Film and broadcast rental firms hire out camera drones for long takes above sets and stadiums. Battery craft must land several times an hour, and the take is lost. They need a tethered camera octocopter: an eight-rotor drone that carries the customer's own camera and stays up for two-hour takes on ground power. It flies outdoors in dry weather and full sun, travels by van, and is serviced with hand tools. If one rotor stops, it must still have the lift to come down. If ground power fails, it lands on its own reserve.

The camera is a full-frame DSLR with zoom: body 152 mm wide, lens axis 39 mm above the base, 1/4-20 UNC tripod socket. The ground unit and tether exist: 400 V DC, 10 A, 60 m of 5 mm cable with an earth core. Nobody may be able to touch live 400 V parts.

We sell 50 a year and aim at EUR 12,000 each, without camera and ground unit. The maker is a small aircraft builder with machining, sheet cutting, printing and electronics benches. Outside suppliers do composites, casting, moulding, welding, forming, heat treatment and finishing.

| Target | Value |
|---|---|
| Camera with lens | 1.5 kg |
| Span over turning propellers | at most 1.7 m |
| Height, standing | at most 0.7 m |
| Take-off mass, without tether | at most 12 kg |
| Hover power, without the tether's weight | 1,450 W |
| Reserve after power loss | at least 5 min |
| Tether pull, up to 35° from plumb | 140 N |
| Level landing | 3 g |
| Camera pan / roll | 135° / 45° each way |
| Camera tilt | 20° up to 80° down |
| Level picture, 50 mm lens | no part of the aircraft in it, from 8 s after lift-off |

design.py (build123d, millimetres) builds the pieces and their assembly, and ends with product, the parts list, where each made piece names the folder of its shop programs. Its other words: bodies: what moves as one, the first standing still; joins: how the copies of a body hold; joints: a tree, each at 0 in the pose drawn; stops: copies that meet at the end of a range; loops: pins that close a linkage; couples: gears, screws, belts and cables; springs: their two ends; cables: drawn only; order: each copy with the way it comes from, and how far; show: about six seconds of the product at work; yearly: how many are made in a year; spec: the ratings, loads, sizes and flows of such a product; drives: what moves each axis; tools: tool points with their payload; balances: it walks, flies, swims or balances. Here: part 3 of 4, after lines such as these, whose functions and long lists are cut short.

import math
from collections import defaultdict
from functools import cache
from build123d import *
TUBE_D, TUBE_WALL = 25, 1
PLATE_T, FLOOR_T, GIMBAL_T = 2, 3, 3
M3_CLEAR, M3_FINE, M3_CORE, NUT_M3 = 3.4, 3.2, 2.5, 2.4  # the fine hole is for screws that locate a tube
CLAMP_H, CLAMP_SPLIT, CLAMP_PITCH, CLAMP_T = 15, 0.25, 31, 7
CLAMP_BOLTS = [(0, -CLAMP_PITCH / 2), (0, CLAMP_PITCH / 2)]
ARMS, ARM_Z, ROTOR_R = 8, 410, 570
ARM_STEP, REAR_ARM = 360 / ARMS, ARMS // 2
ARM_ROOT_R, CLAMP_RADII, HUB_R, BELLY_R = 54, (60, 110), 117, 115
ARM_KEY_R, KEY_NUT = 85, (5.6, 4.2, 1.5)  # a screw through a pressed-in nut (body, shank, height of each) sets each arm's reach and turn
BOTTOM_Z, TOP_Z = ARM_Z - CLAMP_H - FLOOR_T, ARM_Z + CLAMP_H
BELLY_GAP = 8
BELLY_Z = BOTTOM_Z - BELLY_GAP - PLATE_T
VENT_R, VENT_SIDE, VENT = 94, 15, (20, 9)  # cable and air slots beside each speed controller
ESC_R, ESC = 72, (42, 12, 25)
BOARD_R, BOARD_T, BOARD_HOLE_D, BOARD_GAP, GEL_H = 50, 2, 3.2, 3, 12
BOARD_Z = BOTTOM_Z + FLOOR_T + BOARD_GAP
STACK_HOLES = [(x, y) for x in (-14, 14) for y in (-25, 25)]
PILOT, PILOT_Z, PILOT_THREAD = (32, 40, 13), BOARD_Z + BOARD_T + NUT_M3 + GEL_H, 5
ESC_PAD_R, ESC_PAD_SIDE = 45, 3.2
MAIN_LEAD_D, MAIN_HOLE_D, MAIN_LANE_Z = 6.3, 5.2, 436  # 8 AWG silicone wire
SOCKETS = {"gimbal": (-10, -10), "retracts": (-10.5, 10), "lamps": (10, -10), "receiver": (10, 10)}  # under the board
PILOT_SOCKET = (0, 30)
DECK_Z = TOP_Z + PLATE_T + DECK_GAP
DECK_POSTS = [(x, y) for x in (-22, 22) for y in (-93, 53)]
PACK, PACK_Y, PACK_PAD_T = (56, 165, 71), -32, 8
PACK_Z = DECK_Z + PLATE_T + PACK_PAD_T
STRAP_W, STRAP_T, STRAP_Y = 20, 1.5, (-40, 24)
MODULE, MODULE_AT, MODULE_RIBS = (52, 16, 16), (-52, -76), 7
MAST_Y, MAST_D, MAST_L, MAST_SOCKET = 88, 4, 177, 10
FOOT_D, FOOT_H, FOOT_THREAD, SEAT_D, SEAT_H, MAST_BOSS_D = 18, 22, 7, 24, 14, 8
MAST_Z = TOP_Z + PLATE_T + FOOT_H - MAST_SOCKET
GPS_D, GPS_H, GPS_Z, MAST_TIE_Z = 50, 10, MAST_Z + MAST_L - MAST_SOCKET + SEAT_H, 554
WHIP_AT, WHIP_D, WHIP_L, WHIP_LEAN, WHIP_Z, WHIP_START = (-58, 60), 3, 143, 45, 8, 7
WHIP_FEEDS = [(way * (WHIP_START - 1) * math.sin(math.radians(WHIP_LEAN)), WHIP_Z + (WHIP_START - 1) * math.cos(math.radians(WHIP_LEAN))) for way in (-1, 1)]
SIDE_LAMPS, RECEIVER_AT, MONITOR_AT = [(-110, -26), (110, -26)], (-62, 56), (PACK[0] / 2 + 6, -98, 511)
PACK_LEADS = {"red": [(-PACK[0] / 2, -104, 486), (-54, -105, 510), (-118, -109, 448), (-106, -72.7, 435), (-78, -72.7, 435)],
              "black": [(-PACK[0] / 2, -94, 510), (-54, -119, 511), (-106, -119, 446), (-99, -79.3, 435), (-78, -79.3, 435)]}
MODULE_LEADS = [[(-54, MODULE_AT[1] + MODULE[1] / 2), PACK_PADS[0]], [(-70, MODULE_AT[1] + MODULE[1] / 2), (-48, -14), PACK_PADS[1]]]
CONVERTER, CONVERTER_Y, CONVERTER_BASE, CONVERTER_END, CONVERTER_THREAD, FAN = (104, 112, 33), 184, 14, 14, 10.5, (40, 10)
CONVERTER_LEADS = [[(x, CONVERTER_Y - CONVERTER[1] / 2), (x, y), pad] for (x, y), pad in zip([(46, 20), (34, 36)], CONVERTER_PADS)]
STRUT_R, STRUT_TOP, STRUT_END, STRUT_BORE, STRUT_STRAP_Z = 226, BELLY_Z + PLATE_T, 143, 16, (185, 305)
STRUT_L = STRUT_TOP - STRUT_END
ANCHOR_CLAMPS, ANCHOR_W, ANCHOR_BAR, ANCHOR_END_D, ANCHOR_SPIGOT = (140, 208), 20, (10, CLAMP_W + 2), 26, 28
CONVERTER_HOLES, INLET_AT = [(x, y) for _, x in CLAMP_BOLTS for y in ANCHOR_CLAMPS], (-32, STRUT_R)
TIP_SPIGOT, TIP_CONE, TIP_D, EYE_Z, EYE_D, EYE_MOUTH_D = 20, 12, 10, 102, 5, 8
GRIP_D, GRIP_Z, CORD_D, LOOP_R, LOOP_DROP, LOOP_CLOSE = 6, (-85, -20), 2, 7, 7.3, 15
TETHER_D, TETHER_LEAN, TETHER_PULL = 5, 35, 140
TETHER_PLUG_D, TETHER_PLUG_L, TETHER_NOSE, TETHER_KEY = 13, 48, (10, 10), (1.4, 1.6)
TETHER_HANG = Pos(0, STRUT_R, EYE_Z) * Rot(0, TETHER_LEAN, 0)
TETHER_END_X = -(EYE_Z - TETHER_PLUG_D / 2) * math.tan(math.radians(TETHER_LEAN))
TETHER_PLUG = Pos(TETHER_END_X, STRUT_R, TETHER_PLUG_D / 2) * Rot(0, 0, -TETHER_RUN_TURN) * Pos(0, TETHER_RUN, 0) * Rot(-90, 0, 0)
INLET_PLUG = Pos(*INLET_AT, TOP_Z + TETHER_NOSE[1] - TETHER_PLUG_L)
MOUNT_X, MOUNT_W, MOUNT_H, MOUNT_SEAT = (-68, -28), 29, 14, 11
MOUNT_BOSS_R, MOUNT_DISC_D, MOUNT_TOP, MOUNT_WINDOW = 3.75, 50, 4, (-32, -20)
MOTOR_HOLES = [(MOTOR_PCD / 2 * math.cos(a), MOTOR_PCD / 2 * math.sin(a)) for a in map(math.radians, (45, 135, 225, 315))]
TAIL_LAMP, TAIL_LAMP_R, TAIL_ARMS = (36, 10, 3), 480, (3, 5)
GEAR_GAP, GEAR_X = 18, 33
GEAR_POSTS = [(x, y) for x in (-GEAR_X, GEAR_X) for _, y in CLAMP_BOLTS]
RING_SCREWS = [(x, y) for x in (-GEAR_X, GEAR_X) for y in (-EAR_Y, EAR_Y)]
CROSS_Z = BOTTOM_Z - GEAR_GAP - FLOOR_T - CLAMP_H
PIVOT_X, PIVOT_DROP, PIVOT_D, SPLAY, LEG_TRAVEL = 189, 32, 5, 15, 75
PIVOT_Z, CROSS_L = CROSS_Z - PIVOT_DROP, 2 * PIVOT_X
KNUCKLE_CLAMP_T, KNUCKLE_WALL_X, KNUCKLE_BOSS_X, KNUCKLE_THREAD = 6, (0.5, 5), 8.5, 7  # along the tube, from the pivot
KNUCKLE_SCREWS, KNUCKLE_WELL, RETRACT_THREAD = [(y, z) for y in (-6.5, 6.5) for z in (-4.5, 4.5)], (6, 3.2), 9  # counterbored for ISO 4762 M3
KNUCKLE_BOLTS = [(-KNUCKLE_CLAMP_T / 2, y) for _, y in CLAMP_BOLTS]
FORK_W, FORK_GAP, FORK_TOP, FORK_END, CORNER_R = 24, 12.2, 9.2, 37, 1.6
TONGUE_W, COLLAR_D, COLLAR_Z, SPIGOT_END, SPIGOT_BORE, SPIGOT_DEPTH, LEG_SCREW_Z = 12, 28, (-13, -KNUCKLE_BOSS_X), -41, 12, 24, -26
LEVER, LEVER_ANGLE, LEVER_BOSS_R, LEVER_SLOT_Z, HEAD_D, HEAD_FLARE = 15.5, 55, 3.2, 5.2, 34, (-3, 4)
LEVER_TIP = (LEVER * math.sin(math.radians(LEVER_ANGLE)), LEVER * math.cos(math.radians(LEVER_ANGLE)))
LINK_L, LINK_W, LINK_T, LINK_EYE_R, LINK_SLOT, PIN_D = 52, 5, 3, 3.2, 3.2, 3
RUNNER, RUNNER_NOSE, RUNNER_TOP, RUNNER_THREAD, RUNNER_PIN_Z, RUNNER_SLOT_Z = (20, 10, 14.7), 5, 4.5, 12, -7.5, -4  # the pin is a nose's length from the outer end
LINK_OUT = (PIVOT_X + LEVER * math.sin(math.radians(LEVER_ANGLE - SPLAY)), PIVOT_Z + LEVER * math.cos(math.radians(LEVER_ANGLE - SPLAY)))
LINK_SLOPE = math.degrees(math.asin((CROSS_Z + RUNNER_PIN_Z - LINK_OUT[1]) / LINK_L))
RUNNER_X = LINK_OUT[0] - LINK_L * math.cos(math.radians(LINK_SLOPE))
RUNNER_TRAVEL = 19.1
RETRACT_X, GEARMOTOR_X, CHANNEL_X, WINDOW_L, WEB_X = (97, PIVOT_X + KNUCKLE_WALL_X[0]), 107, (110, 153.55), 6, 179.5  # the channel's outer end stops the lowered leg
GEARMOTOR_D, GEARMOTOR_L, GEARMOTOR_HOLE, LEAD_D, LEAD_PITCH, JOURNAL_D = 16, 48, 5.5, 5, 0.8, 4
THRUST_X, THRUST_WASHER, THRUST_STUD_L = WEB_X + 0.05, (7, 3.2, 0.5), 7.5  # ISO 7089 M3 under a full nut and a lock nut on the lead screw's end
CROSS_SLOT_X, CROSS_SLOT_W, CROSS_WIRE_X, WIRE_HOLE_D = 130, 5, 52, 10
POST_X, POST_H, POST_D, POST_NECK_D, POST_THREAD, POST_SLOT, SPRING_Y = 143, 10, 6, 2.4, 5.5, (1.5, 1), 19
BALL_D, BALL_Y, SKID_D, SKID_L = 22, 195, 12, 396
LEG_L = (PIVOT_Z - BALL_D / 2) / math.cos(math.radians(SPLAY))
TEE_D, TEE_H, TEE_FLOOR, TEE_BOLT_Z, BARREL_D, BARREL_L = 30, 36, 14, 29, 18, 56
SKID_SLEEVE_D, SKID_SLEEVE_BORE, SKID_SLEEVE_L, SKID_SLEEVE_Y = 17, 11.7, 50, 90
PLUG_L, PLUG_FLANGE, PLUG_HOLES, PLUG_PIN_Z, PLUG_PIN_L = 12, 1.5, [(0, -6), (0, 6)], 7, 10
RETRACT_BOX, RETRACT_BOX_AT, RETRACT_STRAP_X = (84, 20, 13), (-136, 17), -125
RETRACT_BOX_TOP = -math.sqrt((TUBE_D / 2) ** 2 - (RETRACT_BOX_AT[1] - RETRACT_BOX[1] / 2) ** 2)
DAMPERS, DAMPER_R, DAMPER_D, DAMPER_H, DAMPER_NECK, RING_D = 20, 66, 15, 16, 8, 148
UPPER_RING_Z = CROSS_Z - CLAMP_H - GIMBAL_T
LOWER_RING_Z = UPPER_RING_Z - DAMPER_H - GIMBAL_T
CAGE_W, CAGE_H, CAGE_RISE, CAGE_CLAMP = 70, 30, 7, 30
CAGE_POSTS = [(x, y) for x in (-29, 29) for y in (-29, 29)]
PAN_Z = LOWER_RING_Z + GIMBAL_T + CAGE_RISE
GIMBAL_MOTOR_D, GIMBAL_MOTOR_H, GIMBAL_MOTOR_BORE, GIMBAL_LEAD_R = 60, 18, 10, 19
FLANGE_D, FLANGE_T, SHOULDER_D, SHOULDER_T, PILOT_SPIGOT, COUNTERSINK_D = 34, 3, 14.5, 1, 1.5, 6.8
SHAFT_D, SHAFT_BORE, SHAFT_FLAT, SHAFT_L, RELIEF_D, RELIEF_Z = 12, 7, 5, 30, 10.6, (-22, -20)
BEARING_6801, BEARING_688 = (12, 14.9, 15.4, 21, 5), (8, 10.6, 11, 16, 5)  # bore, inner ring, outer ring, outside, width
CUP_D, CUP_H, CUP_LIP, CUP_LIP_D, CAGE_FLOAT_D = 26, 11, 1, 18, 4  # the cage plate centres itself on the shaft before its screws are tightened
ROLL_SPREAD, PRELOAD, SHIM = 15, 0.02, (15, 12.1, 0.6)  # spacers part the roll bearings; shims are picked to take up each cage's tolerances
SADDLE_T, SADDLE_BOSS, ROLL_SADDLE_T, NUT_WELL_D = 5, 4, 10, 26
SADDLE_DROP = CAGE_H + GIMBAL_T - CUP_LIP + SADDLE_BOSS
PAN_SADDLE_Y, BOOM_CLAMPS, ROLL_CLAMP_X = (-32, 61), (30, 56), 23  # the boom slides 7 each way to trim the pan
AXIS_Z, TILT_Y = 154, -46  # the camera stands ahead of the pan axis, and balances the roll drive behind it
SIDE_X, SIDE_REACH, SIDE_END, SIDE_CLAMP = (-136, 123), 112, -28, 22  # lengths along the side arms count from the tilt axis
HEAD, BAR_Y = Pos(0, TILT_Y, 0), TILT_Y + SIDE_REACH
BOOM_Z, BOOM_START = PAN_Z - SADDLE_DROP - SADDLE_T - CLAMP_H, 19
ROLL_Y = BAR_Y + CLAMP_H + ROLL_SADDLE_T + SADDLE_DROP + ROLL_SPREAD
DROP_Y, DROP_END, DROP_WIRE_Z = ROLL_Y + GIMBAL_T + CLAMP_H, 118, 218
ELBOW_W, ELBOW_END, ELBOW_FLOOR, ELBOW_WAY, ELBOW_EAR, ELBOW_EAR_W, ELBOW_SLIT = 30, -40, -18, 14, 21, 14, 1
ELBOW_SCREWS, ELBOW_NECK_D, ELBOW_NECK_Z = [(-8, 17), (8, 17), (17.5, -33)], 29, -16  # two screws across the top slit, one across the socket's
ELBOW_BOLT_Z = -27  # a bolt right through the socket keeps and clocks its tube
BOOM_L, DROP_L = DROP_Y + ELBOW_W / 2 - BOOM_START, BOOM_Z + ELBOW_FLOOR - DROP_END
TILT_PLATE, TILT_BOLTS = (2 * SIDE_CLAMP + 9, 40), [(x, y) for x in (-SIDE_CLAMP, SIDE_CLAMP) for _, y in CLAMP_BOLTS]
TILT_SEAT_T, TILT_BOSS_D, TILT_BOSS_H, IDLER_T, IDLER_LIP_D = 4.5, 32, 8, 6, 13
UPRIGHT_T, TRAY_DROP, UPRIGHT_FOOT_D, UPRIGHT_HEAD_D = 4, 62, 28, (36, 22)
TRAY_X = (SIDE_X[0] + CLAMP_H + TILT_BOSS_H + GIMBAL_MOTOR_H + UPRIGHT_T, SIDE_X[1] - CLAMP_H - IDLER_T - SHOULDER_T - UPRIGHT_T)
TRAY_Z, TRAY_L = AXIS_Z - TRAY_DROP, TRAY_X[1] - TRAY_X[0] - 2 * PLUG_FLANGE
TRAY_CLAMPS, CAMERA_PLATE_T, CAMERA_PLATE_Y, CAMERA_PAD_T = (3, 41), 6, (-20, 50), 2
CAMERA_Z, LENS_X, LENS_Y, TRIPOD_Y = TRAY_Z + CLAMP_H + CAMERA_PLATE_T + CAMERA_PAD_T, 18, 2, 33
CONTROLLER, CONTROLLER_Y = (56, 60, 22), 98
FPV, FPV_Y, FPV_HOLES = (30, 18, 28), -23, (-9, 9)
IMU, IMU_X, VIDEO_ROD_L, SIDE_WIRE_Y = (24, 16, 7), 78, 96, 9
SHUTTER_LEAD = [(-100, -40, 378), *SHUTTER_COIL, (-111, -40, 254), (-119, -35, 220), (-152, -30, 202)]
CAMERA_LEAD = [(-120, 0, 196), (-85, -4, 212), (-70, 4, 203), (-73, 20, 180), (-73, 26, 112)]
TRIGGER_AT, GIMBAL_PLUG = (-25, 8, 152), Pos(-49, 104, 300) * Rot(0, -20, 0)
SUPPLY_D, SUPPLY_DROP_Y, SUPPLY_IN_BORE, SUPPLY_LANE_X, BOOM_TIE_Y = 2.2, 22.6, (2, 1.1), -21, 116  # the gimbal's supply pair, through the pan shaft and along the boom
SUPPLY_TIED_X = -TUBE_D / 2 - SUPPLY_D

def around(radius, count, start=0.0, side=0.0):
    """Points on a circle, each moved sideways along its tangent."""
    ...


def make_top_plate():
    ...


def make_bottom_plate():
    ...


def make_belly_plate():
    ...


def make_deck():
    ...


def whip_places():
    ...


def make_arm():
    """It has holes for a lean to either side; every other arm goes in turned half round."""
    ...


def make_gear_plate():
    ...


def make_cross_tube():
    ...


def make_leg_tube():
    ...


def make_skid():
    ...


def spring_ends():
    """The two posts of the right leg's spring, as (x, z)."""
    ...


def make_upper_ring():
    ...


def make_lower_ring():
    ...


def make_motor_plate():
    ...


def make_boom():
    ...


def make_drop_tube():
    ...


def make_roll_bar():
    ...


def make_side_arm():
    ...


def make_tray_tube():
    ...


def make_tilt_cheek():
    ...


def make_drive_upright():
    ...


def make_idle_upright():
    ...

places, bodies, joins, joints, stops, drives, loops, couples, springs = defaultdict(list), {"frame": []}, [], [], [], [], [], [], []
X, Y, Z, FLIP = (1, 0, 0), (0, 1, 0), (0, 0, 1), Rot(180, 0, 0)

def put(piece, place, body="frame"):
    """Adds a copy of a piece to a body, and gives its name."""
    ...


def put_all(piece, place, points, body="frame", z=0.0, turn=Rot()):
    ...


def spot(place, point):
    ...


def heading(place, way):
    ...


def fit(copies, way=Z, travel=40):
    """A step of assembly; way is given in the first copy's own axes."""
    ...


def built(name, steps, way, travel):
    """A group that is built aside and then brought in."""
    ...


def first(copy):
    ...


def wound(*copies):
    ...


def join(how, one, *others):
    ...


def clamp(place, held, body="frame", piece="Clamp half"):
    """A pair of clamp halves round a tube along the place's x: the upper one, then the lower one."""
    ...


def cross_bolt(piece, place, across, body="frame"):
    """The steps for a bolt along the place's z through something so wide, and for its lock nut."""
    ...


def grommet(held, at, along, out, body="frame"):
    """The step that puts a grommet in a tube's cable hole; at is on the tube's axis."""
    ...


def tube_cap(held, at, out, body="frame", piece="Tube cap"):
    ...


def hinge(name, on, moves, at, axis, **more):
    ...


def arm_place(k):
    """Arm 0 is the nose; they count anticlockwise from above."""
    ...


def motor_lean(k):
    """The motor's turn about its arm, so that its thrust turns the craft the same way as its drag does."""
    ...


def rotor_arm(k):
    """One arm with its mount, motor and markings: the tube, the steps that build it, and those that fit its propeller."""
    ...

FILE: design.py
def airframe():
    """The hub with its boards, arms and lamps: its steps, and those of the propellers.

    The hub is stacked upside down on its bolts, which locate each layer. With the nuts still loose each arm slides into its clamps and is screwed to the floor.
    """
    floor, roof, belly = Pos(0, 0, BOTTOM_Z), Pos(0, 0, TOP_Z), Pos(0, 0, BELLY_Z)
    bottom, key_nuts = put("Bottom plate", floor), put_all("Key nut", floor, around(ARM_KEY_R, ARMS), z=FLOOR_T)
    join("press", bottom, *key_nuts)  # their knurled shanks cut into the laminate
    base = [first(bottom), fit(key_nuts), fit(put_all("Gear standoff", floor, GEAR_POSTS, turn=FLIP)), fit(put_all("Plate screw", floor, GEAR_POSTS, z=FLOOR_T)),
            fit(put_all("Board screw", floor, STACK_HOLES, turn=FLIP)), fit(put_all("Board standoff", floor, STACK_HOLES, z=FLOOR_T)),
            fit(put("Power board", Pos(0, 0, BOARD_Z))), fit(put_all("Board nut", Pos(0, 0, BOARD_Z + BOARD_T), STACK_HOLES)),
            fit(put_all("Pilot mount", Pos(0, 0, PILOT_Z - GEL_H), STACK_HOLES)), fit(put("Autopilot", Pos(0, 0, PILOT_Z))),
            fit(put_all("Pilot screw", Pos(0, 0, PILOT_Z + 2), STACK_HOLES))]
    stuck = [put("Speed controller", arm_place(k + 0.5) * Pos(ESC_R, 0, -CLAMP_H)) for k in range(ARMS)] + put_all("Side lamp", floor, SIDE_LAMPS, z=FLOOR_T)
    join("glue", bottom, *stuck)  # on double-sided foam tape
    base.append(fit(stuck))
    pairs, arms, propellers, short_nuts, bolts, long_bolts, spacers, belly_nuts = [], [], [], [], [], [], [], []
    for k in range(ARMS):
        arm, arm_steps, propeller = rotor_arm(k)
        pairs += [clamp(arm_place(k) * Pos(r, 0, 0), arm, piece="Clamp half" if k else "Nose clamp") for r in CLAMP_RADII]
        arms += [*built(f"arm {k + 1}", arm_steps, heading(arm_place(k), X), 90),
                 fit(put("Plate screw", arm_place(k) * Pos(ARM_KEY_R, 0, BOTTOM_Z - ARM_Z) * FLIP), travel=15)]
        propellers += propeller
        for r in CLAMP_RADII:
            at = arm_place(k) * Pos(r, 0, 0)
            if (k % 2 or k == REAR_ARM) and r == CLAMP_RADII[1]:
                long_bolts += put_all("Belly bolt", at, CLAMP_BOLTS, z=CLAMP_H + PLATE_T)
                spacers += put_all("Belly spacer", at, CLAMP_BOLTS if k % 2 else [], z=BOTTOM_Z - ARM_Z, turn=FLIP)
                belly_nuts += put_all("Lock nut", at, CLAMP_BOLTS, z=BELLY_Z - ARM_Z, turn=FLIP)
            else:
                bolts += put_all("Clamp bolt", at, CLAMP_BOLTS, z=CLAMP_H + PLATE_T)
                short_nuts += put_all("Lock nut", at, CLAMP_BOLTS, z=BOTTOM_Z - ARM_Z, turn=FLIP)
    holder_place = roof * Pos(*WHIP_AT, PLATE_T)
    holder, insert = put("Antenna holder", holder_place), put("Insert", holder_place * FLIP)
    join("press", holder, insert)  # knurled, and melted in
    steps = [first(put("Top plate", roof)), fit(put_all("Deck standoff", roof, DECK_POSTS, z=PLATE_T)), fit(put("Mast foot", roof * Pos(0, MAST_Y, PLATE_T))),
             *built("antenna holder", [first(holder), fit(insert, travel=15)], Z, 30),
             fit(put_all("Plate screw", roof, [*DECK_POSTS, (0, MAST_Y), WHIP_AT], turn=FLIP)), fit(bolts + long_bolts, travel=60),
             fit([upper for upper, _ in pairs], (0, 0, -1), 60), fit([lower for _, lower in pairs]), *built("floor", base, (0, 0, -1), 60),
             fit(short_nuts, travel=15), *arms]
    plate, receiver = put("Belly plate", belly), put("Receiver", belly * Pos(*RECEIVER_AT) * FLIP)
    under = [first(plate), fit(receiver)]
    join("glue", plate, receiver)  # on double-sided foam tape, as are the lamps
    for k in (-1, 0, 1):
        at = arm_place(k) * Pos(BELLY_R, 0, BELLY_Z + PLATE_T - ARM_Z)
        lamp = [put("Head lamp", at), *[put("Lamp lens", at * Pos(0, y, BELLY_GAP / 2) * Rot(0, 90, 0)) for y in (-4, 4)]]
        join("glue", plate, lamp[0])
        under.append(fit(lamp))
    anchor = put("Tether anchor", arm_place(REAR_ARM) * Pos(STRUT_R, 0, STRUT_TOP - ARM_Z))
    steps += [fit(spacers, travel=20), fit(anchor, (0, 0, -1)), *built("belly", under, (0, 0, -1), 40), fit(belly_nuts, travel=15)]
    return steps, propellers


def top_side():
    """Deck, pack, mast and antennas."""
    deck_place = Pos(0, 0, DECK_Z)
    deck, pad, pack = put("Deck", deck_place), put("Pack pad", deck_place * Pos(0, 0, PLATE_T)), put("Pack", Pos(0, PACK_Y, PACK_Z))
    module, monitor = put("Changeover module", Pos(*MODULE_AT, TOP_Z + PLATE_T)), put("Cell monitor", Pos(*MONITOR_AT))
    straps = [put("Pack strap", Pos(0, y, DECK_Z) * Rot(90, 0, 0)) for y in STRAP_Y]
    mast, seat, gps = put("Mast", Pos(0, MAST_Y, MAST_Z)), put("GPS seat", Pos(0, MAST_Y, GPS_Z - SEAT_H)), put("GPS", Pos(0, MAST_Y, GPS_Z))
    tie = put("Mast tie", Pos(0, MAST_Y, MAST_TIE_Z) * Rot(0, 0, 135))
    whips = [put("Whip", Pos(*WHIP_AT, TOP_Z + PLATE_T) * place) for place in whip_places()]
    join("glue", deck, pad)
    join("glue", "Top plate-1", module)  # on double-sided foam tape
    join("glue", pack, monitor)  # on hook-and-loop tape
    join("glue", mast, "Mast foot-1", seat)
    join("glue", seat, gps)  # on double-sided foam tape
    join("glue", "Antenna holder-1", *whips)
    join("tie", tie, mast)
    for band in straps:
        join("tie", band, pack, deck)  # drawn tight through a buckle and closed by hook and loop
    return [fit(module), *built("deck", [first(deck), fit(pad)], Z, 60), fit(put_all("Plate screw", deck_place, DECK_POSTS, z=PLATE_T)), fit(pack),
            wound(*straps), fit(monitor, X), fit(mast), fit(seat), fit(gps), wound(tie), *[fit(whip) for whip in whips]]


def tether_side():
    """The converter over the rear arm and the strut under it. The tether's pull goes through grip, strut and anchor; its tail and plug hang slack."""
    rear, foot = arm_place(REAR_ARM), Pos(0, STRUT_R, STRUT_END)
    pairs = [clamp(rear * Pos(r, 0, 0), f"Arm-{REAR_ARM + 1}") for r in ANCHOR_CLAMPS]
    steps = [*[fit(lower, X, STRUT_R - r + 30) for (_, lower), r in zip(pairs, ANCHOR_CLAMPS)], fit([upper for upper, _ in pairs]),
             fit(put("Converter", Pos(0, 0, TOP_Z))), fit(put_all("Belly bolt", Pos(0, 0, STRUT_TOP), CONVERTER_HOLES, turn=FLIP), travel=60)]
    strut, tip, grip = put("Tether strut", foot * Rot(0, -90, 0)), put("Strut tip", foot), put("Tether grip", TETHER_HANG)
    straps = [put("Tether strap", Pos(0, STRUT_R, z) * Rot(0, 0, 90)) for z in STRUT_STRAP_Z]
    bolts = [cross_bolt("Strut bolt", foot * Pos(0, 0, z) * Rot(0, 90, 0), TUBE_D) for z in (TIP_SPIGOT / 2, STRUT_L - ANCHOR_SPIGOT / 2)]
    join("glue", strut, tip, "Tether anchor-1")
    join("linked", grip, tip)
    for band in straps:
        join("tie", band, strut)  # closed by hook and loop
    return [*steps, *built("tether strut", [first(strut), fit(tip, (0, 0, -1)), *bolts[0]], (0, 0, -1), 40), *bolts[1],
            {"put": [grip], "in_place": "threaded"}, wound(*straps), fit(put("Inlet plug", INLET_PLUG), (0, 0, -1), 20)]


def leg(side, turn, cross):
    """One leg with the retract that lies in its end of the cross tube. Lead screw, runner, thrust washer and pins run in lithium grease."""
    base = Rot(0, 0, turn)
    in_tube, pivot = base * Pos(0, 0, CROSS_Z), base * Pos(PIVOT_X, 0, PIVOT_Z)
    hip = pivot * Rot(0, -SPLAY, 0)
    foot, front, out, across = hip * Pos(0, 0, -LEG_L), -1 if turn == 0 else 1, heading(base, X), heading(base, Y)
    body, link_body, runner_body, screw_body = (f"{side} {part}" for part in ("leg", "link", "runner", "lead screw"))

    def facing(way):
        return Rot(-90 * way, 0, 0)

    motor_place, runner_place = in_tube * Pos(GEARMOTOR_X, 0, 0) * Rot(0, 90, 0), in_tube * Pos(RUNNER_X, 0, 0)
    retract, motor, screw = put("Retract body", in_tube), put("Gearmotor", motor_place), put("Lead screw", motor_place, screw_body)
    runner, link = put("Runner", runner_place, runner_body), put("Link", runner_place * Pos(0, LINK_T / 2, RUNNER_PIN_Z) * Rot(0, LINK_SLOPE, 0) * Rot(90, 0,
            0), link_body)
    runner_pin = put("Runner pin", runner_place * Pos(0, -RUNNER[1] / 2, RUNNER_PIN_Z) * facing(1), runner_body)
    face_screws = put_all("Gearmotor screw", motor_place, [(-GEARMOTOR_HOLE, 0), (GEARMOTOR_HOLE, 0)], z=CHANNEL_X[0] - GEARMOTOR_X)
    thrust = [put(piece, motor_place * Pos(0, 0, THRUST_X - GEARMOTOR_X + z), screw_body)
              for piece, z in (("Thrust washer", 0), ("Thrust nut", THRUST_WASHER[2]), ("Lock nut", THRUST_WASHER[2] + NUT_M3))]
    slider = [first(runner), fit(link, X, 30), fit(runner_pin, travel=15)]
    # The lead screw is turned into the runner as the gearmotor goes in; here it moves straight
    cartridge = [first(retract), *built(f"{side} runner", slider, (0, 0, -1), 30), fit([motor, screw], (0, 0, -1), 60),
                 *[{"put": [name], "path": [heading(base, (8, 0, 0)), heading(base, (0, 0, 20 * way))]} for name, way in zip(face_screws, (1, -1))],
                 *map(fit, thrust)]
    posts = [put("Spring post", in_tube * Pos(POST_X, front * TUBE_D / 2, 0) * facing(front)),
             put("Spring post", hip * Pos(0, front * TUBE_D / 2, LEG_SCREW_Z) * facing(front), body)]
    backs = [put("Tube screw", in_tube * Pos(POST_X, -front * TUBE_D / 2, 0) * facing(-front)),
             put("Tube screw", hip * Pos(0, -front * TUBE_D / 2, LEG_SCREW_Z) * facing(-front), body)]
    head, strut, tee = put("Leg head", hip, body), put("Leg tube", hip * Pos(0, 0, COLLAR_Z[0]) * Rot(0, 90, 0), body), put("Tee", foot, body)
    skid = put("Skid", foot * Pos(0, -SKID_L / 2, 0) * Rot(0, 0, 90), body)
    sleeves = [put("Skid sleeve", foot * facing(way) * Pos(0, 0, SKID_SLEEVE_Y - SKID_SLEEVE_L / 2), body) for way in (-1, 1)]
    balls = [put("Ball foot", foot * facing(way) * Pos(0, 0, BALL_Y), body) for way in (-1, 1)]
    bolt, nut = put("Clamp screw", foot * Pos(TEE_D / 2 + 0.5, 0, TEE_BOLT_Z) * Rot(0, 90, 0), body), put("Lock nut",
            foot * Pos(-TEE_D / 2 - 0.5, 0, TEE_BOLT_Z) * Rot(0, -90, 0), body)
    lever_pin = put("Lever pin", hip * Pos(LEVER_TIP[0], -TONGUE_W / 2, LEVER_TIP[1]) * facing(1), body)
    strut_steps = [first(strut), fit(head, travel=50), fit(posts[1], travel=15), fit(backs[1], travel=15), fit(tee, (0, 0, -1)), fit(bolt), fit(nut, travel=15),
                   fit(skid, X, SKID_L),
                   *[fit(s, travel=SKID_L / 2) for s in sleeves], *[fit(b) for b in balls]]
    end = in_tube * Pos(PIVOT_X, 0, 0)
    knuckle, cap = put("Knuckle", end), put("Knuckle cap", end * Pos(-KNUCKLE_CLAMP_T / 2, 0, 0))
    end_screws = put_all("Knuckle screw", end * Plane.YZ.location, KNUCKLE_SCREWS, z=KNUCKLE_BOSS_X - KNUCKLE_WELL[1])
    pin, clip = put("Pivot pin", pivot * Pos(0, front * FORK_W / 2, 0) * facing(front)), put("E-clip",
            pivot * Pos(0, -front * (FORK_W / 2 + 0.15), 0) * facing(-front) * Rot(0, 0, 90))
    cheek_screws = [put("Cheek screw", pivot * Pos(0, way * FORK_W / 2, LEVER) * facing(way)) for way in (-1, 1)]
    a, b = (Vector(spot(base, (x, front * SPRING_Y, z))) for x, z in spring_ends())
    start, stop = a + (b - a).normalized() * (POST_D / 2), b - (b - a).normalized() * (POST_D / 2)
    spring = put("Leg spring", Plane(start, z_dir=b - a).location)
    springs.append({"copy": spring, "from": ["frame", list(a)], "to": [body, list(b)]})
    join("press", runner, runner_pin)
    join("press", head, lever_pin)
    join("clamp", cross, knuckle, cap)
    join("glue", strut, head)
    join("glue", tee, skid)
    join("press", skid, *sleeves, *balls)
    pin_at = spot(runner_place, (0, 0, RUNNER_PIN_Z))
    hinge(body, "frame", body, spot(pivot, (0, 0, 0)), heading(base, (0, -1, 0)), range=[0, LEG_TRAVEL], lifted=True)
    stops.append({"joint": body, "at": LEG_TRAVEL, "between": [head, knuckle]})
    hinge(link_body, body, link_body, spot(base, (LINK_OUT[0], 0, LINK_OUT[1])), across)
    joints.append({"name": runner_body, "type": "slide", "on": "frame", "moves": runner_body, "at": spot(runner_place, (0, 0, 0)), "axis": out,
                   "range": [-RUNNER_TRAVEL, 0]})
    hinge(screw_body, "frame", screw_body, spot(motor_place, (0, 0, 0)), out)
    loops.append({"between": [link_body, runner_body], "at": pin_at, "axis": across})
    couples.append({"follows": screw_body, "drive": runner_body, "ratio": -360 / LEAD_PITCH, "between": [screw, runner]})
    drives.append({"joint": body, "by": [motor, screw], "rated": 0.8, "peak": 1.1, "speed": 14})  # at the lever's shortest arm; the screw locks itself
    return [*built(f"{side} retract", cartridge, out, 140), fit(posts[0], travel=15), fit(backs[0], travel=15),
            *built(f"{side} strut", strut_steps, heading(hip, (0, 0, -1)), 40), fit(lever_pin, travel=20), fit(knuckle, X, 40),
            fit(end_screws, travel=20), fit(cap),
            fit(put_all("Mount screw", end, KNUCKLE_BOLTS, z=CLAMP_H)), fit(pin, travel=35), fit(clip, (-1, 0, 0), 10),
            *[fit(name, travel=15) for name in cheek_screws], {"put": [spring], "from": [0, -1, 0], "travel": 20}]

def landing_gear():
    centre = Pos(0, 0, CROSS_Z)
    cross = put("Cross tube", centre * Pos(-CROSS_L / 2, 0, 0))
    box = put("Retract controller", centre * Pos(*RETRACT_BOX_AT, RETRACT_BOX_TOP - RETRACT_BOX[2]))
    band = put("Gear strap", centre * Pos(RETRACT_STRAP_X, 0, 0) * Plane.YZ.location)
    join("tie", band, cross, box)  # closed by hook and loop
    steps = [first(cross), *[grommet(cross, (x, 0, CROSS_Z), X, Y) for x in (-CROSS_WIRE_X, CROSS_WIRE_X)], *leg("right", 0, cross), *leg("left", 180, cross),
             fit(box, Y), wound(band)]
    for x in (-GEAR_X, GEAR_X):
        at = centre * Pos(x, 0, 0)
        upper, lower, pin = put("Gear clamp", at), put("Gear saddle", at * FLIP), put("Gear pin", at * Pos(0, 0, -CLAMP_H))
        join("clamp", cross, upper, lower)
        join("press", pin, upper, lower)
        steps += [fit(upper), fit(lower), fit(pin, (0, 0, -1))]
    steps.append(fit(put("Gear plate", centre * Pos(0, 0, CLAMP_H))))
    return [*built("gear", steps, (0, 0, -1), 60), fit(put_all("Clamp bolt", centre, GEAR_POSTS, z=-CLAMP_H, turn=FLIP), travel=50)]


def gimbal_motor(place, fixed, moving, joint):
    unit = [put("Gimbal motor base", place, fixed), put("Gimbal stator", place, fixed), put("Gimbal rotor", place, moving)]
    drives.append({"joint": joint, "by": unit[1:], "rated": 0.4, "peak": 0.6, "speed": 120})
    return unit


def cage(name, place, fixed, moving, saddle, spread=0):
    """The motor, shaft and bearings of pan or roll; the output is toward the place's -z. Gives the steps before the posts go on, and those after."""
    output, outer_place = place * Pos(0, 0, -GIMBAL_MOTOR_H), place * Pos(0, 0, -CAGE_H - spread - GIMBAL_T)
    before = [first(put("Motor plate", place, fixed)), fit(gimbal_motor(place * FLIP, fixed, moving, name)),
              fit(put_all("Plate screw", place, MOTOR_HOLES, fixed, GIMBAL_T))]
    shaft, plate = put("Roll shaft" if spread else "Gimbal shaft", output, moving), put("Roll cage plate" if spread else "Cage plate", outer_place, fixed)
    before += [fit(shaft, (0, 0, -1)), fit(put_all("Flange screw", output, MOTOR_HOLES, moving, -FLANGE_T, FLIP)),
               fit(put("Shim", output * Pos(0, 0, -FLANGE_T - SHOULDER_T), moving), (0, 0, -1), 60)]
    housing, between = [first(plate)], outer_place * Pos(0, 0, CUP_LIP + BEARING_6801[4])
    for at in (outer_place * Pos(0, 0, CUP_LIP), between * Pos(0, 0, spread)):
        outer, inner = put("Cage bearing outer ring", at, fixed), put("Cage bearing inner ring", at, moving)
        join("press", plate, outer)  # a K7 seat, with retaining compound
        join("press", shaft, inner)
        housing.append(fit([outer, inner]))
    if spread:
        housing[2:2] = [fit(put("Outer spacer", between, fixed)), fit(put("Inner spacer", between, moving))]
    down = heading(place, (0, 0, -1))
    after = [*built(f"{name} bearings", housing, down, 60), fit(put_all("Plate screw", outer_place, CAGE_POSTS, fixed, turn=FLIP)),
             *built(f"{name} saddle", saddle, down, 30), fit(put("Shaft nut", place * Pos(0, 0, -SADDLE_DROP - spread - SADDLE_T) * FLIP, moving), travel=40)]
    return before, after


def elbow(place, through, socketed, body):
    """An elbow on two tubes: its name, the steps for the bolt through its socket, and the step for its pinch screws."""
    name = put("Elbow", place, body)
    join("clamp", name, through, socketed)
    return (name, cross_bolt("Clamp screw", place * Pos(0, 0, ELBOW_BOLT_Z) * Rot(90, 0, 0), ELBOW_NECK_D, body),
            fit([put("Elbow screw", place * Pos(x, -ELBOW_EAR_W / 2, z) * Rot(90, 0, 0), body) for x, z in ELBOW_SCREWS], travel=25))


def camera_tray(left, right):
    """The tray between its motor and its bearing; left and right are the seats' places, with z toward the camera."""
    motor_place, line = left * Pos(0, 0, TILT_BOSS_H), Pos(0, TILT_Y, TRAY_Z)
    uprights = [Pos(x, TILT_Y, AXIS_Z) * Plane.YZ.location for x in (TRAY_X[0] - UPRIGHT_T, TRAY_X[1])]
    tray = put("Tray tube", line * Pos(TRAY_X[0] + PLUG_FLANGE, 0, 0), "tilt")
    ends = [line * Pos(TRAY_X[0], 0, 0) * Plane.YZ.location, line * Pos(TRAY_X[1], 0, 0) * Plane.YZ.location * FLIP]
    plugs = [put("Tube plug", end, "tilt") for end in ends]
    pins = [put("Plug pin", end * Pos(TUBE_D / 2 - PLUG_PIN_L, 0, PLUG_PIN_Z) * Rot(0, 90, 0), "tilt") for end in ends]
    drive = [first(put("Tilt motor seat", left, "roll")), fit(gimbal_motor(motor_place, "roll", "tilt", "tilt")),
             fit(put_all("Tilt screw", left, MOTOR_HOLES, "roll", turn=FLIP)),
             fit(put("Drive upright", uprights[0], "tilt")), fit(put_all("Plate screw", uprights[0], MOTOR_HOLES, "tilt", UPRIGHT_T))]
    stub_place, ring_place = uprights[1] * Pos(0, 0, UPRIGHT_T), right * Pos(0, 0, IDLER_T - BEARING_688[4])
    stub, seat = put("Stub shaft", stub_place, "tilt"), put("Tilt bearing seat", right, "roll")
    outer, inner = put("Tilt bearing outer ring", ring_place, "roll"), put("Tilt bearing inner ring", ring_place, "tilt")
    idle = [first(put("Idle upright", uprights[1], "tilt")), fit(stub), fit(put("Stub nut", uprights[1] * FLIP, "tilt"))]
    plug_screws = [fit(put_all("Tilt screw", end, PLUG_HOLES, "tilt", -UPRIGHT_T, FLIP)) for end in ends]
    halves = put_all("Clamp half", line, [(x, 0) for x in TRAY_CLAMPS], "tilt", turn=FLIP)
    plate, pad = put("Camera plate", line, "tilt"), put("Camera pad", HEAD * Pos(LENS_X, TRIPOD_Y, CAMERA_Z - CAMERA_PAD_T), "tilt")
    sensor = put("Tray sensor", line * Pos(IMU_X, 0, 0), "tilt")
    join("glue", tray, *plugs)
    for plug, pin in zip(plugs, pins):
        join("press", plug, pin)
    join("glue", tray, sensor)  # on double-sided foam tape
    join("clamp", tray, plate, *halves)
    join("glue", plate, pad)
    join("press", seat, outer)  # a K7 seat, with retaining compound
    join("press", stub, inner)
    return [first(tray), fit(sensor), *[fit(plug, (0, 0, -1), 20) for plug in plugs], fit(pins, travel=15),
            *built("tilt drive", drive, (-1, 0, 0), 30), plug_screws[0], *built("tilt idler", idle, X, 30), plug_screws[1],
            *built("tilt bearing", [first(seat), fit([outer, inner])], X, 30), fit(plate), fit(halves),
            fit(put_all("Mount screw", line, [(x, y) for x in TRAY_CLAMPS for _, y in CLAMP_BOLTS], "tilt", -CLAMP_H, FLIP)), fit(pad)]


def yoke():
    """The roll bar with its side arms, and the tray between them: the bar, and the steps."""
    bar = put("Roll bar", Pos(SIDE_X[0] - ELBOW_W / 2, BAR_Y, AXIS_Z), "roll")
    steps, closing, seats = [first(bar), grommet(bar, (0, BAR_Y, AXIS_Z), X, Y, "roll")], [], []
    for x, inward in zip(SIDE_X, (1, -1)):
        arm = put("Side arm", HEAD * Pos(x, SIDE_END, AXIS_Z) * Rot(0, 0, 90), "roll")
        corner, bolt, pinch = elbow(Pos(x, BAR_Y, AXIS_Z) * Rot(-90, 0, 0) * Rot(0, 0, 90 - 90 * inward), bar, arm, "roll")
        centre = Plane((x, TILT_Y, AXIS_Z), x_dir=Y, z_dir=(inward, 0, 0)).location
        pairs = [clamp(centre * Pos(y, 0, 0), arm, "roll") for y in (-SIDE_CLAMP, SIDE_CLAMP)]
        steps += [fit(corner, (-1, 0, 0)), grommet(bar, (x, BAR_Y, AXIS_Z), X, (0, -1, 0), "roll"), fit(arm, (-1, 0, 0)), *bolt,
                  grommet(arm, (x, TILT_Y + SIDE_WIRE_Y, AXIS_Z), Y, X, "roll"),
                  tube_cap(bar, (x - inward * ELBOW_W / 2, BAR_Y, AXIS_Z), (-inward, 0, 0), "roll"), fit([inner for inner, _ in pairs])]
        closing.append(fit([outer for _, outer in pairs]))
        seats.append(centre * Pos(0, 0, CLAMP_H))
        if inward > 0:
            steps += [pinch, tube_cap(arm, (x, TILT_Y + SIDE_END, AXIS_Z), (0, -1, 0), "roll")]
            closing += [fit(put("Tilt cheek", centre * FLIP * Pos(0, 0, CLAMP_H), "roll")),
                        fit(put_all("Clamp bolt", centre, TILT_BOLTS, "roll", -CLAMP_H - GIMBAL_T, FLIP), travel=50)]
        else:
            steps.append(tube_cap(arm, (x, TILT_Y + SIDE_END, AXIS_Z), (0, -1, 0), "roll", "Tube bush"))
            # This elbow is pinched last, where the tilt bearing has put it, so that nothing pushes along the tilt axis
            closing += [fit(put_all("Clamp screw", centre, TILT_BOLTS, "roll", -CLAMP_H, FLIP), travel=50), pinch]
    return bar, [*steps, *built("tray", camera_tray(*seats), (0, 0, -1), 120), *closing]


def roll_unit():
    """The drop tube with the roll cage and the yoke: the tube, and the steps."""
    place = Pos(0, ROLL_Y, AXIS_Z) * Rot(-90, 0, 0)
    before, after = cage("roll", place, "pan", "roll", [first(put("Roll saddle", place * Pos(0, 0, -SADDLE_DROP - ROLL_SPREAD), "roll"))], ROLL_SPREAD)
    drop = put("Drop tube", Pos(0, DROP_Y, DROP_END) * Rot(0, -90, 0), "pan")
    sender = put("Video sender", Pos(0, DROP_Y, DROP_END), "pan")
    join("glue", drop, sender)  # a bead of silicone, which can be cut
    centres = [place * Pos(0, y, GIMBAL_T + CLAMP_H) * Rot(0, 0, 90) for y in (-CAGE_CLAMP, CAGE_CLAMP)]
    pairs = [clamp(centre, drop, "pan") for centre in centres]
    bolts = [name for centre in centres for name in put_all("Clamp bolt", centre, CLAMP_BOLTS, "pan", -CLAMP_H - GIMBAL_T, FLIP)]
    nuts = [name for centre in centres for name in put_all("Lock nut", centre, CLAMP_BOLTS, "pan", CLAMP_H)]
    lined = [first(drop), *[grommet(drop, (0, DROP_Y, z), Z, (0, -1, 0), "pan") for z in (AXIS_Z, DROP_WIRE_Z)]]
    steps = [*before, fit([front for _, front in pairs], (0, 0, -1)), *built("drop tube", lined, Y, 40), fit([back for back, _ in pairs]),
             fit(bolts, travel=60), fit(nuts, travel=15), fit(sender, (0, 0, -1)),
             fit(put_all("Roll post", place, CAGE_POSTS, "pan", turn=FLIP)), fit(put_all("Plate screw", place, CAGE_POSTS, "pan", GIMBAL_T)), *after]
    bar, yoke_steps = yoke()
    centres = [Pos(x, BAR_Y, AXIS_Z) * Rot(-90, 0, 0) for x in (-ROLL_CLAMP_X, ROLL_CLAMP_X)]
    pairs = [clamp(centre, bar, "roll") for centre in centres]
    screws = [name for centre in centres for name in put_all("Clamp screw", centre, CLAMP_BOLTS, "roll", -CLAMP_H, FLIP)]
    return drop, [*steps, fit([back for back, _ in pairs], (0, 0, -1)), *built("yoke", yoke_steps, (0, -1, 0), 60),
                  fit([front for _, front in pairs], travel=25), fit(screws, travel=40)]


def gimbal():
    place, ring_place = Pos(0, 0, PAN_Z), Pos(0, 0, LOWER_RING_Z)
    saddle_place = place * Pos(0, 0, -SADDLE_DROP)
    saddle = [first(put("Pan saddle", saddle_place, "pan")), fit(put("Pilot camera", saddle_place * Pos(0, FPV_Y, -SADDLE_T), "pan"), (0, 0, -1)),
              fit(put_all("Saddle screw", saddle_place, [(x, FPV_Y) for x in FPV_HOLES], "pan"))]
    before, after = cage("pan", place, "frame", "pan", saddle)
    lower, upper = put("Lower ring", ring_place), put("Upper ring", Pos(0, 0, UPPER_RING_Z))
    steps = [*before, fit(put_all("Cage spacer", place, CAGE_POSTS, turn=FLIP)), fit(lower, (0, 0, -1), 60),
             fit(put_all("Pan post", ring_place, CAGE_POSTS, turn=FLIP)),
             fit(put_all("Mount screw", place, CAGE_POSTS, z=GIMBAL_T)), *after]
    boom = put("Boom", Pos(0, BOOM_START, BOOM_Z) * Rot(0, 0, 90), "pan")
    centres = [Pos(0, y, BOOM_Z) * Rot(0, 0, 90) for y in (*BOOM_CLAMPS, CONTROLLER_Y)]
    pairs = [clamp(centre, boom, "pan") for centre in centres]
    controller = [first(boom), tube_cap(boom, (0, BOOM_START, BOOM_Z), (0, -1, 0), "pan"), fit(pairs[2][0]), fit(pairs[2][1]),
                  fit(put("Gimbal controller", Pos(0, CONTROLLER_Y, BOOM_Z - CLAMP_H - CONTROLLER[2]), "pan"), (0, 0, -1)),
                  fit(put_all("Clamp screw", centres[2], CLAMP_BOLTS, "pan", CLAMP_H))]
    steps += [fit([upper for upper, _ in pairs[:2]], (0, 0, -1)), *built("boom", controller, (0, 0, -1), 40), fit([lower for _, lower in pairs[:2]]),
              fit([name for centre in centres[:2] for name in put_all("Clamp screw", centre, CLAMP_BOLTS, "pan", -CLAMP_H, FLIP)])]
    drop, roll_steps = roll_unit()
    corner, bolt, pinch = elbow(Pos(0, DROP_Y, BOOM_Z) * Rot(0, 0, 90), boom, drop, "pan")
    dampers = put_all("Damper", ring_place, around(DAMPER_R, DAMPERS, 180 / DAMPERS), z=GIMBAL_T)
    ties = [put("Safety tie", ring_place * Rot(0, 0, turn) * Pos(DAMPER_R, 0, GIMBAL_T)) for turn in (45, 135, 225, 315)]
    for damper in dampers:  # the pan cage sways on them; here it is part of the frame
        join("snap", damper, lower, upper)
    join("tie", boom_tie := put("Boom tie", Plane((0, BOOM_TIE_Y, BOOM_Z), x_dir=(-1, 0, 0), z_dir=Y).location, "pan"), boom)
    steps += [fit(corner, X), *built("roll unit", roll_steps, (0, 0, -1), 40), *bolt, pinch, tube_cap(boom, (0, BOOM_START + BOOM_L, BOOM_Z), Y, "pan"),
              wound(boom_tie), fit(dampers), fit(upper), {"put": ties, "in_place": "threaded"}]
    seat = HEAD * Pos(LENS_X, 0, CAMERA_Z)
    mount = HEAD * Pos(LENS_X, LENS_Y, AXIS_Z) * Rot(90, 0, 0)
    camera = [put("Camera", seat, "tilt"), put("Lens", mount, "tilt"), put("Lens glass", mount * Pos(0, 0, 68), "tilt")]
    trigger = put("Shutter trigger", HEAD * Pos(*TRIGGER_AT), "tilt")
    join("glue", camera[0], trigger)  # on hook-and-loop tape
    join("glue", camera[1], camera[2])  # kept by a screwed ring in the lens
    hinge("pan", "frame", "pan", (0, 0, PAN_Z - GIMBAL_MOTOR_H), Z, range=[-150, 150])  # it clears the lowered legs and the tether strut
    hinge("roll", "pan", "roll", (0, ROLL_Y - GIMBAL_MOTOR_H, AXIS_Z), Y, range=[-60, 60])
    hinge("tilt", "roll", "tilt", (0, TILT_Y, AXIS_Z), X, range=[-25, 90])
    # The dampers are buttoned on the bench; the whole gimbal goes on and off by four screws, reached through the lower ring
    return [*built("gimbal", steps, (0, 0, -1), 60), fit(put_all("Ring screw", Pos(0, 0, UPPER_RING_Z), RING_SCREWS, turn=FLIP)), fit(camera, (0, -1, 0), 160),
            fit(put("Camera screw", HEAD * Pos(LENS_X, TRIPOD_Y, TRAY_Z + CLAMP_H) * FLIP, "tilt")), fit(trigger, (0, -1, 0), 100)]


hub_steps, propeller_steps = airframe()
order = [*hub_steps, *landing_gear(), *gimbal(), *top_side(), *tether_side(), *propeller_steps]


# ---------------------------------------------------------------- wiring

def lead(d, colour, *corners, body="frame", place=Location(), bend=None):
    """A cable along straight runs with round corners. A body's name among the corners hands the cable over to that body."""
    points, owners = [], []
    for corner in corners:
        if isinstance(corner, str):
            body = corner
        else:
            points.append(Vector(spot(place, corner)))
            owners.append(body)
    runs = [(b - a).normalized() for a, b in zip(points, points[1:])]
    through, radius = [(owners[0], points[0], runs[0])], bend or 3.3 * d
    for owner, corner, before, after in zip(owners[1:], points[1:], runs, runs[1:]):
        half = math.radians(before.get_angle(after)) / 2
        if half < 0.05:
            through.append((owner, corner, (before + after).normalized()))
            continue
        reach = radius * math.tan(half)
        if (corner - before * reach - through[-1][1]).dot(before) > 1:
            through.append((owner, corner - before * reach, before))
        if half > 0.5:
            through.append((owner, corner + (after - before).normalized() * radius * (1 / math.cos(half) - 1), (before + after).normalized()))
        through.append((owner, corner + after * reach, after))
    if (points[-1] - through[-1][1]).dot(runs[-1]) < 1:
        through.pop()
    through.append((owners[-1], points[-1], runs[-1]))
    return {"d": d, "finish": f"{colour} rubber", "through": [[owner, [round(v, 2) for v in p], [round(v, 3) for v in way]] for owner, p, way in through]}


def pair(*corners, **more):
    """A thin red and a thin black core side by side; they end on the same faces."""
    def shifted(k, way):
        if isinstance(corners[k], str):
            return corners[k]
        shift = Vector(1, -1, 1) * (0.55 * way)
        if k in (0, len(corners) - 1):
            run = (Vector(corners[k]) - Vector(corners[k - 1 if k else 1])).normalized()
            shift -= run * shift.dot(run)
        return tuple(Vector(corners[k]) + shift)

    return [lead(1.2, colour, *[shifted(k, way) for k in range(len(corners))], **more) for colour, way in (("red", 1), ("black", -1))]


def polar(radius, degrees, z, side=0.0):
    return (*around(radius, 1, degrees, side)[0], z)


def arm_leads(k):
    """Three phases down the arm to its speed controller, and that controller's supply and signal."""
    place, gap, out, lean = arm_place(k), ARM_STEP / 2, MOUNT_TOP + 3.7, motor_lean(k)
    phases = [lead(3, "black", *[spot(lean, (ROTOR_R - r, 3.1 * i, out)) for r in (20.7, 60)], (ROTOR_R - 160, 0, 3.3 * i), (42, 0, 3.3 * i),
                   polar(42, gap, 3.3 * i), polar(ESC_R, gap, 3.3 * i), place=place) for i in (-1, 0, 1)]
    z = BOARD_Z + BOARD_T + 1.5 - ARM_Z
    supply = [lead(3, colour, polar(ESC_PAD_R, gap, z, way * ESC_PAD_SIDE), polar(ESC_R, gap, z, way * 1.8), place=place) for colour,
              way in (("red", 1), ("black", -1))]
    turn, z = ARM_STEP * k - 90 + gap, ARM_Z + 8
    x, y, _ = polar(1, turn, 0)
    start = (math.copysign(PILOT[0] / 2, x), math.copysign(15, y), z) if abs(x) > 0.5 else (math.copysign(8, x), math.copysign(PILOT[1] / 2, y), z)
    found = [*phases, *supply, lead(1.6, "white", start, polar(42, turn, z), polar(ESC_R, turn, z))]
    if k in TAIL_ARMS:
        end, under = ROTOR_R + MOUNT_X[1] + 5.5, -MOUNT_H - 1.3
        found += pair(polar(ESC_R, gap, 6), polar(42, gap, 6), (42, 0, 6), (62, 0, 6), (130, 7, 0), *[spot(lean, p) for p in ((end - 60, 4, -6), (end, 4, -6), (end, 4, under),
                      (ROTOR_R + MOUNT_X[0] - 1, 2, under))], (TAIL_LAMP_R + TAIL_LAMP[0] / 2, 2, -MOUNT_H), place=place)
    return found


def hub_leads():
    board_top, pilot_side, low, lamp_z = BOARD_Z + BOARD_T, PILOT_Z + 10, BELLY_Z - 5, BELLY_Z + PLATE_T + 3
    found = [lead(MAIN_LEAD_D, colour, *[(*p, MAIN_LANE_Z) for p in way], (*way[-1], board_top))
             for ways in (CONVERTER_LEADS, MODULE_LEADS) for colour, way in zip(("red", "black"), ways)]
    found += [lead(MAIN_LEAD_D, colour, *way) for colour, way in PACK_LEADS.items()]
    z = MAIN_LANE_Z - 2
    for way, start in ((-1, [(MODULE_AT[0] + MODULE[0] / 2, MODULE_AT[1], z), (-5, MODULE_AT[1], z)]), (1, [(13, CONVERTER_Y - CONVERTER[1] / 2, z), (13, 70, z)])):
        found.append(lead(1.6, "grey", *start, (5 * way, 42 * way, z), (5 * way, 28 * way, pilot_side + 1), (5 * way, way * PILOT[1] / 2, pilot_side + 1)))
    found += pair((*PILOT_SOCKET, board_top), (*PILOT_SOCKET, pilot_side), (0, PILOT[1] / 2, pilot_side))
    found.append(lead(2, "white", (*MONITOR_AT[:2], MONITOR_AT[2]), (*MONITOR_AT[:2], 500), (48, -92, 465), (48, -50, 430), (30, -30, 430),
                      (12, -30, pilot_side), (12, -PILOT[1] / 2, pilot_side)))
    found.append(lead(2, "blue", (MONITOR_AT[0] + 2, MONITOR_AT[1] + 6, MONITOR_AT[2]), (MONITOR_AT[0] + 2, MONITOR_AT[1] + 6, 498), (50, -88, 476),
                      (PACK[0] / 2, -70, 476)))
    coil = [(4.8 * math.cos(a := -k * math.pi / 2), MAST_Y + 4.8 * math.sin(a), GPS_Z - 26 - 16 * k) for k in range(9)]
    found.append(lead(2.4, "black", (10, MAST_Y - 13, GPS_Z), (8, MAST_Y - 9, GPS_Z - 10), *coil, (-2, MAST_Y - 18, TOP_Z + 5), (-5, 36, TOP_Z + 5),
                      (-5, 27, pilot_side + 1), (-5, PILOT[1] / 2, pilot_side + 1)))
    socket_at = lambda name, z: (*SOCKETS[name], z)
    back = BELLY_R - 10
    found += pair(socket_at("lamps", BOARD_Z), socket_at("lamps", lamp_z), (0, -40, lamp_z), (0, -back, lamp_z))
    for way in (-1, 1):
        arm = -90 + way * ARM_STEP
        found += pair(polar(back, -90, lamp_z, 5 * way), polar(82, -90, lamp_z, 5 * way), polar(82, arm, lamp_z, -5 * way), polar(back, arm, lamp_z, -5 * way))
        slot = polar(VENT_R - 3, -90 + way * 1.5 * ARM_STEP, 0, way * VENT_SIDE)[:2]
        found += pair(polar(back, arm, lamp_z, 5 * way), polar(88, arm, lamp_z, 5 * way), (*slot, lamp_z), (*slot, BOTTOM_Z + 8),
                      (way * (SIDE_LAMPS[1][0] - 5), SIDE_LAMPS[1][1], BOTTOM_Z + 8))
    x, y = RECEIVER_AT
    found += pair(socket_at("receiver", BOARD_Z), socket_at("receiver", low), (0, y - 8, low), (x + 13, y - 8, low))
    slot = polar(VENT_R + 4, 90 + ARM_STEP / 2, 0, VENT_SIDE)[:2]
    for way, (across, up) in zip((-1, 1), WHIP_FEEDS):
        feed, riser = (WHIP_AT[0] + across, WHIP_AT[1], TOP_Z + PLATE_T + up), (slot[0] + 0.8 * way, slot[1])
        found.append(lead(1.2, "grey", (x + 8 + way, y + 20, low), (*riser, low), (*riser, feed[2]), (feed[0], feed[1] + 14, feed[2]), feed))
    end, top = RETRACT_BOX_AT[0] + RETRACT_BOX[0] / 2, CROSS_Z + RETRACT_BOX_TOP
    found += pair(socket_at("retracts", BOARD_Z), socket_at("retracts", low), (-48, 5, low), (-80, 18, low - 4), (-82, 18, top - 6), (end, 18, top - 6))
    for way, y, x in ((-1, 21, end - 6), (1, 25, end - 14)):
        found += pair((way * (GEARMOTOR_X - GEARMOTOR_L), 0, CROSS_Z), (way * CROSS_WIRE_X, 0, CROSS_Z), (way * CROSS_WIRE_X, y, CROSS_Z), (x, y, CROSS_Z),
                      (x, y, top))
    behind, inlet, leaves = STRUT_R + (TUBE_D + TETHER_D) / 2, spot(INLET_PLUG, (0, 0, 0)), spot(TETHER_HANG, (0, 0, GRIP_Z[1] + 5))
    found.append(lead(TETHER_D, "black", inlet, (*INLET_AT, inlet[2] - 12), (-16, behind, inlet[2] - 42), (0, behind, STRUT_STRAP_Z[1] + 18), (0, behind, STRUT_END + 18),
                      (-5, behind, STRUT_END - 12), (leaves[0], STRUT_R, EYE_Z), leaves, (TETHER_END_X, STRUT_R, TETHER_PLUG_D / 2), tuple(TETHER_PLUG.position)))
    return found


def gimbal_leads():
    front, back, box = CONTROLLER_Y - CONTROLLER[1] / 2, CONTROLLER_Y + CONTROLLER[1] / 2, BOOM_Z - CLAMP_H - CONTROLLER[2] / 2
    shaft_end, low, arch, under = PAN_Z - GIMBAL_MOTOR_H - SHAFT_L, BELLY_Z - 5, PAN_Z + 9, box - CONTROLLER[2] / 2

    def below_pan(x, y, k):
        return [(x, y, PAN_Z - 5), "pan", (x, y, shaft_end + 4), (x, y, BOOM_Z - 3 * k), (-24 - k, y, BOOM_Z - 3 * k), (-24 - k, front - 22, box + 5 - 3 * k),
                (-22, front, box + 5 - 3 * k)]

    found = [lead(2.2, "red", (-3, -GIMBAL_LEAD_R, PAN_Z), (-3, -GIMBAL_LEAD_R, arch), (-1.3, -1.2, arch), *below_pan(-1.3, -1.2, 0)),
             lead(1.6, "black", (3, -GIMBAL_LEAD_R, PAN_Z), (3, -GIMBAL_LEAD_R, arch), (1.5, -1, arch), *below_pan(1.5, -1, 1)),
             lead(1.6, "white", (RECEIVER_AT[0] + 13, RECEIVER_AT[1], low), (8, RECEIVER_AT[1], low), (0, 23.5, low - 3), (0, 23.5, arch - 2),
                  (0, 1.8, arch - 2), *below_pan(0, 1.8, 2))]
    # The supply pair goes down the pan shaft's bore too, so that panning only twists it; its plug turns with the head
    for colour, way, leaves in (("red", -1, BOOM_Z + SUPPLY_D / 2), ("black", 1, BOOM_Z - 9.5)):
        top, bottom = (spot(GIMBAL_PLUG, (3.6 * way, 0, z)) for z in (24, -24))
        socket, aside, x, y = SOCKETS["gimbal"], 1.2 * way, way * SUPPLY_IN_BORE[0], SUPPLY_IN_BORE[1]
        lane, riser = BOOM_Z - way * SUPPLY_D / 2, (SUPPLY_TIED_X, BOOM_TIE_Y + 11 + aside)
        found.append(lead(SUPPLY_D, colour, (socket[0] + aside, socket[1], BOARD_Z), (socket[0] + aside, socket[1], BELLY_Z), (x, SUPPLY_DROP_Y, BELLY_Z),
                          (x, SUPPLY_DROP_Y, arch), (x, y, arch), (x, y, PAN_Z - 5), "pan", (x, y, shaft_end + 4), (x, y, leaves), (SUPPLY_LANE_X, 8, leaves),
                          (SUPPLY_LANE_X, CONTROLLER_Y + 4, lane), (SUPPLY_TIED_X, BOOM_TIE_Y - 5, lane), (*riser, lane), (*riser, top[2]),
                          top, bottom, (-33 + aside, top[1], box + 2),
                          (-36 + aside, top[1] + 8, box - 16), (-44 + aside, back + 12, box - 12), (-44 + aside, back + 12, box + 6 - aside),
                          (-44 + aside, back - 10, box + 6 - aside), (-CONTROLLER[0] / 2, back - 10, box + 6 - aside)))
    found += pair((8, FPV_Y + FPV[1] / 2, BOOM_Z - 6), (8, -4, BOOM_Z - 6), (24, 6, BOOM_Z - 8), (24, front - 20, box), (20, front, box), body="pan")
    for d, colour, x in ((2.2, "orange", 5), (1.6, "green", -5)):
        found.append(lead(d, colour, (3 * x, back - 6, under), (3 * x, back - 6, under - 14), (x, ROLL_Y - 1.5, AXIS_Z + 46), (x, ROLL_Y - 1.5, AXIS_Z + 27.6),
                          body="pan"))

    def into_drop(x, z):
        return [(2 * x, back - 12 + 2 * z, under), (x, back - 12 + 2 * z, DROP_WIRE_Z + z), (x, DROP_Y + z, DROP_WIRE_Z + z)]

    def to_side(x, z, side):
        """Down the drop tube, through the roll shaft, along the bar, and past the elbow's bolt into a side arm."""
        return [*into_drop(x, z), (x, DROP_Y - z, AXIS_Z + z), (x, ROLL_Y - 5, AXIS_Z + z), "roll", (x, BAR_Y + 22, AXIS_Z + z), (x, BAR_Y - x, AXIS_Z + z),
                (side, BAR_Y - x, AXIS_Z + z), (side + x, BAR_Y + ELBOW_FLOOR + 3, AXIS_Z + z), (side + x + math.copysign(2.6, x), BAR_Y + ELBOW_BOLT_Z, AXIS_Z + z)]

    face, wire = SIDE_X[0] + CLAMP_H + TILT_BOSS_H, TILT_Y + SIDE_WIRE_Y
    for d, colour, z in ((2.2, "red", 1.3), (1.6, "black", -1.3)):
        found.append(lead(d, colour, *to_side(-1.3, z, SIDE_X[0]), (SIDE_X[0], wire, AXIS_Z + z), (face, wire, AXIS_Z + z), body="pan"))
    x, y, z = SIDE_X[1], TILT_Y, AXIS_Z
    for d, colour, way, out in ((1.6, "orange", (1.3, -1.3), 0), (1.2, "black", (2.75, 0), 5)):
        found.append(lead(d, colour, *to_side(*way, x), (x, wire, z + way[1]), (x + 20, wire, z + way[1]), (x + 27 - out, y, z - 8 - out), "tilt",
                          (x + 24 - out, y - 8, z - 32 - 2 * out), (TRAY_X[1] + 8, y - 22, TRAY_Z + 10 - 2 * out), (IMU_X + out, y - 22, TRAY_Z + 16),
                          (IMU_X + out, y - IMU[1] / 2, TRAY_Z + 16), body="pan"))
    found.append(lead(1.6, "white", *to_side(1.3, 1.3, x), (x - 4, wire + 30, z + 3), (x - 2, y + SIDE_END - 10, z + 1.3), (TRAY_X[1] - 6, y + SIDE_END - 6, z + 8),
                      (TRAY_X[1] - 9, y - 12, z - 1), "tilt", (TRAY_X[1] - 8, y + 2, z - 12), (TRAY_X[1] - 6, y + 30, z - 16), (LENS_X + 64, y + 30, z - 16),
                      body="pan"))
    found += pair(*into_drop(-2.7, 0)[:2], (-2.7, DROP_Y + 6, DROP_WIRE_Z), (-2.7, DROP_Y + 6, DROP_END + 24), body="pan")
    x, y, z = TRIGGER_AT  # its coiled lead hangs free from the hub; here the lower part moves with the camera
    on_camera = [spot(HEAD, p) for p in (*CAMERA_LEAD, (x, y, CAMERA_LEAD[-1][2]), (x, y, z))]
    found.append(lead(1.2, "red", (RECEIVER_AT[0] - 8, RECEIVER_AT[1] - 20, low), (RECEIVER_AT[0] - 8, 0, low), *SHUTTER_LEAD, "tilt", *on_camera, bend=6))
    return found


def cable_plugs():
    """The plugs in the gimbal's lead and in the main leads, and on the tether's ground end."""
    # Each half is soldered to its lead beforehand; here a mated pair is one piece that goes on last
    steps = [fit(put("Gimbal plug", GIMBAL_PLUG, "pan"), (-1, 0, 0)), fit(put("Tether plug", TETHER_PLUG))]
    for k, colour in enumerate(PACK_LEADS):
        runs = [(PACK_LEADS[colour][1:3], 45, (0, -1, 0))]
        runs += [([(*p, MAIN_LANE_Z) for p in ways[k][:2]], along, Z) for ways, along in ((CONVERTER_LEADS, 45), (MODULE_LEADS, 25))]
        for (a, b), along, way in runs:
            run = (Vector(b) - Vector(a)).normalized()
            plug = put(f"{colour.title()} bullet plug", Plane(Vector(a) + run * along, z_dir=run).location)
            steps.append({"put": [plug], "from": list(way), "travel": 20})
    return steps


order += cable_plugs()

if __name__ == "__main__":
    assembly = Compound(children=[
        *[at * make_top_plate() for at in places["Top plate"]],  # Top plate
        *[at * make_bottom_plate() for at in places["Bottom plate"]],  # Bottom plate
        *[at * make_belly_plate() for at in places["Belly plate"]],  # Belly plate
        *[at * make_deck() for at in places["Deck"]],  # Deck
        *[at * make_gear_plate() for at in places["Gear plate"]],  # Gear plate
        *[at * make_upper_ring() for at in places["Upper ring"]],  # Upper ring
        *[at * make_lower_ring() for at in places["Lower ring"]],  # Lower ring
        *[at * make_motor_plate() for at in places["Motor plate"]],  # Motor plate
        *[at * make_tilt_cheek() for at in places["Tilt cheek"]],  # Tilt cheek
        *[at * make_drive_upright() for at in places["Drive upright"]],  # Drive upright
        *[at * make_idle_upright() for at in places["Idle upright"]],  # Idle upright
        *[at * make_arm() for at in places["Arm"]],  # Arm
        *[at * make_cross_tube() for at in places["Cross tube"]],  # Cross tube
        *[at * make_leg_tube() for at in places["Leg tube"]],  # Leg tube
        *[at * make_skid() for at in places["Skid"]],  # Skid
        *[at * make_boom() for at in places["Boom"]],  # Boom
        *[at * make_drop_tube() for at in places["Drop tube"]],  # Drop tube
        *[at * make_roll_bar() for at in places["Roll bar"]],  # Roll bar
        *[at * make_side_arm() for at in places["Side arm"]],  # Side arm
        *[at * make_tray_tube() for at in places["Tray tube"]],  # Tray tube
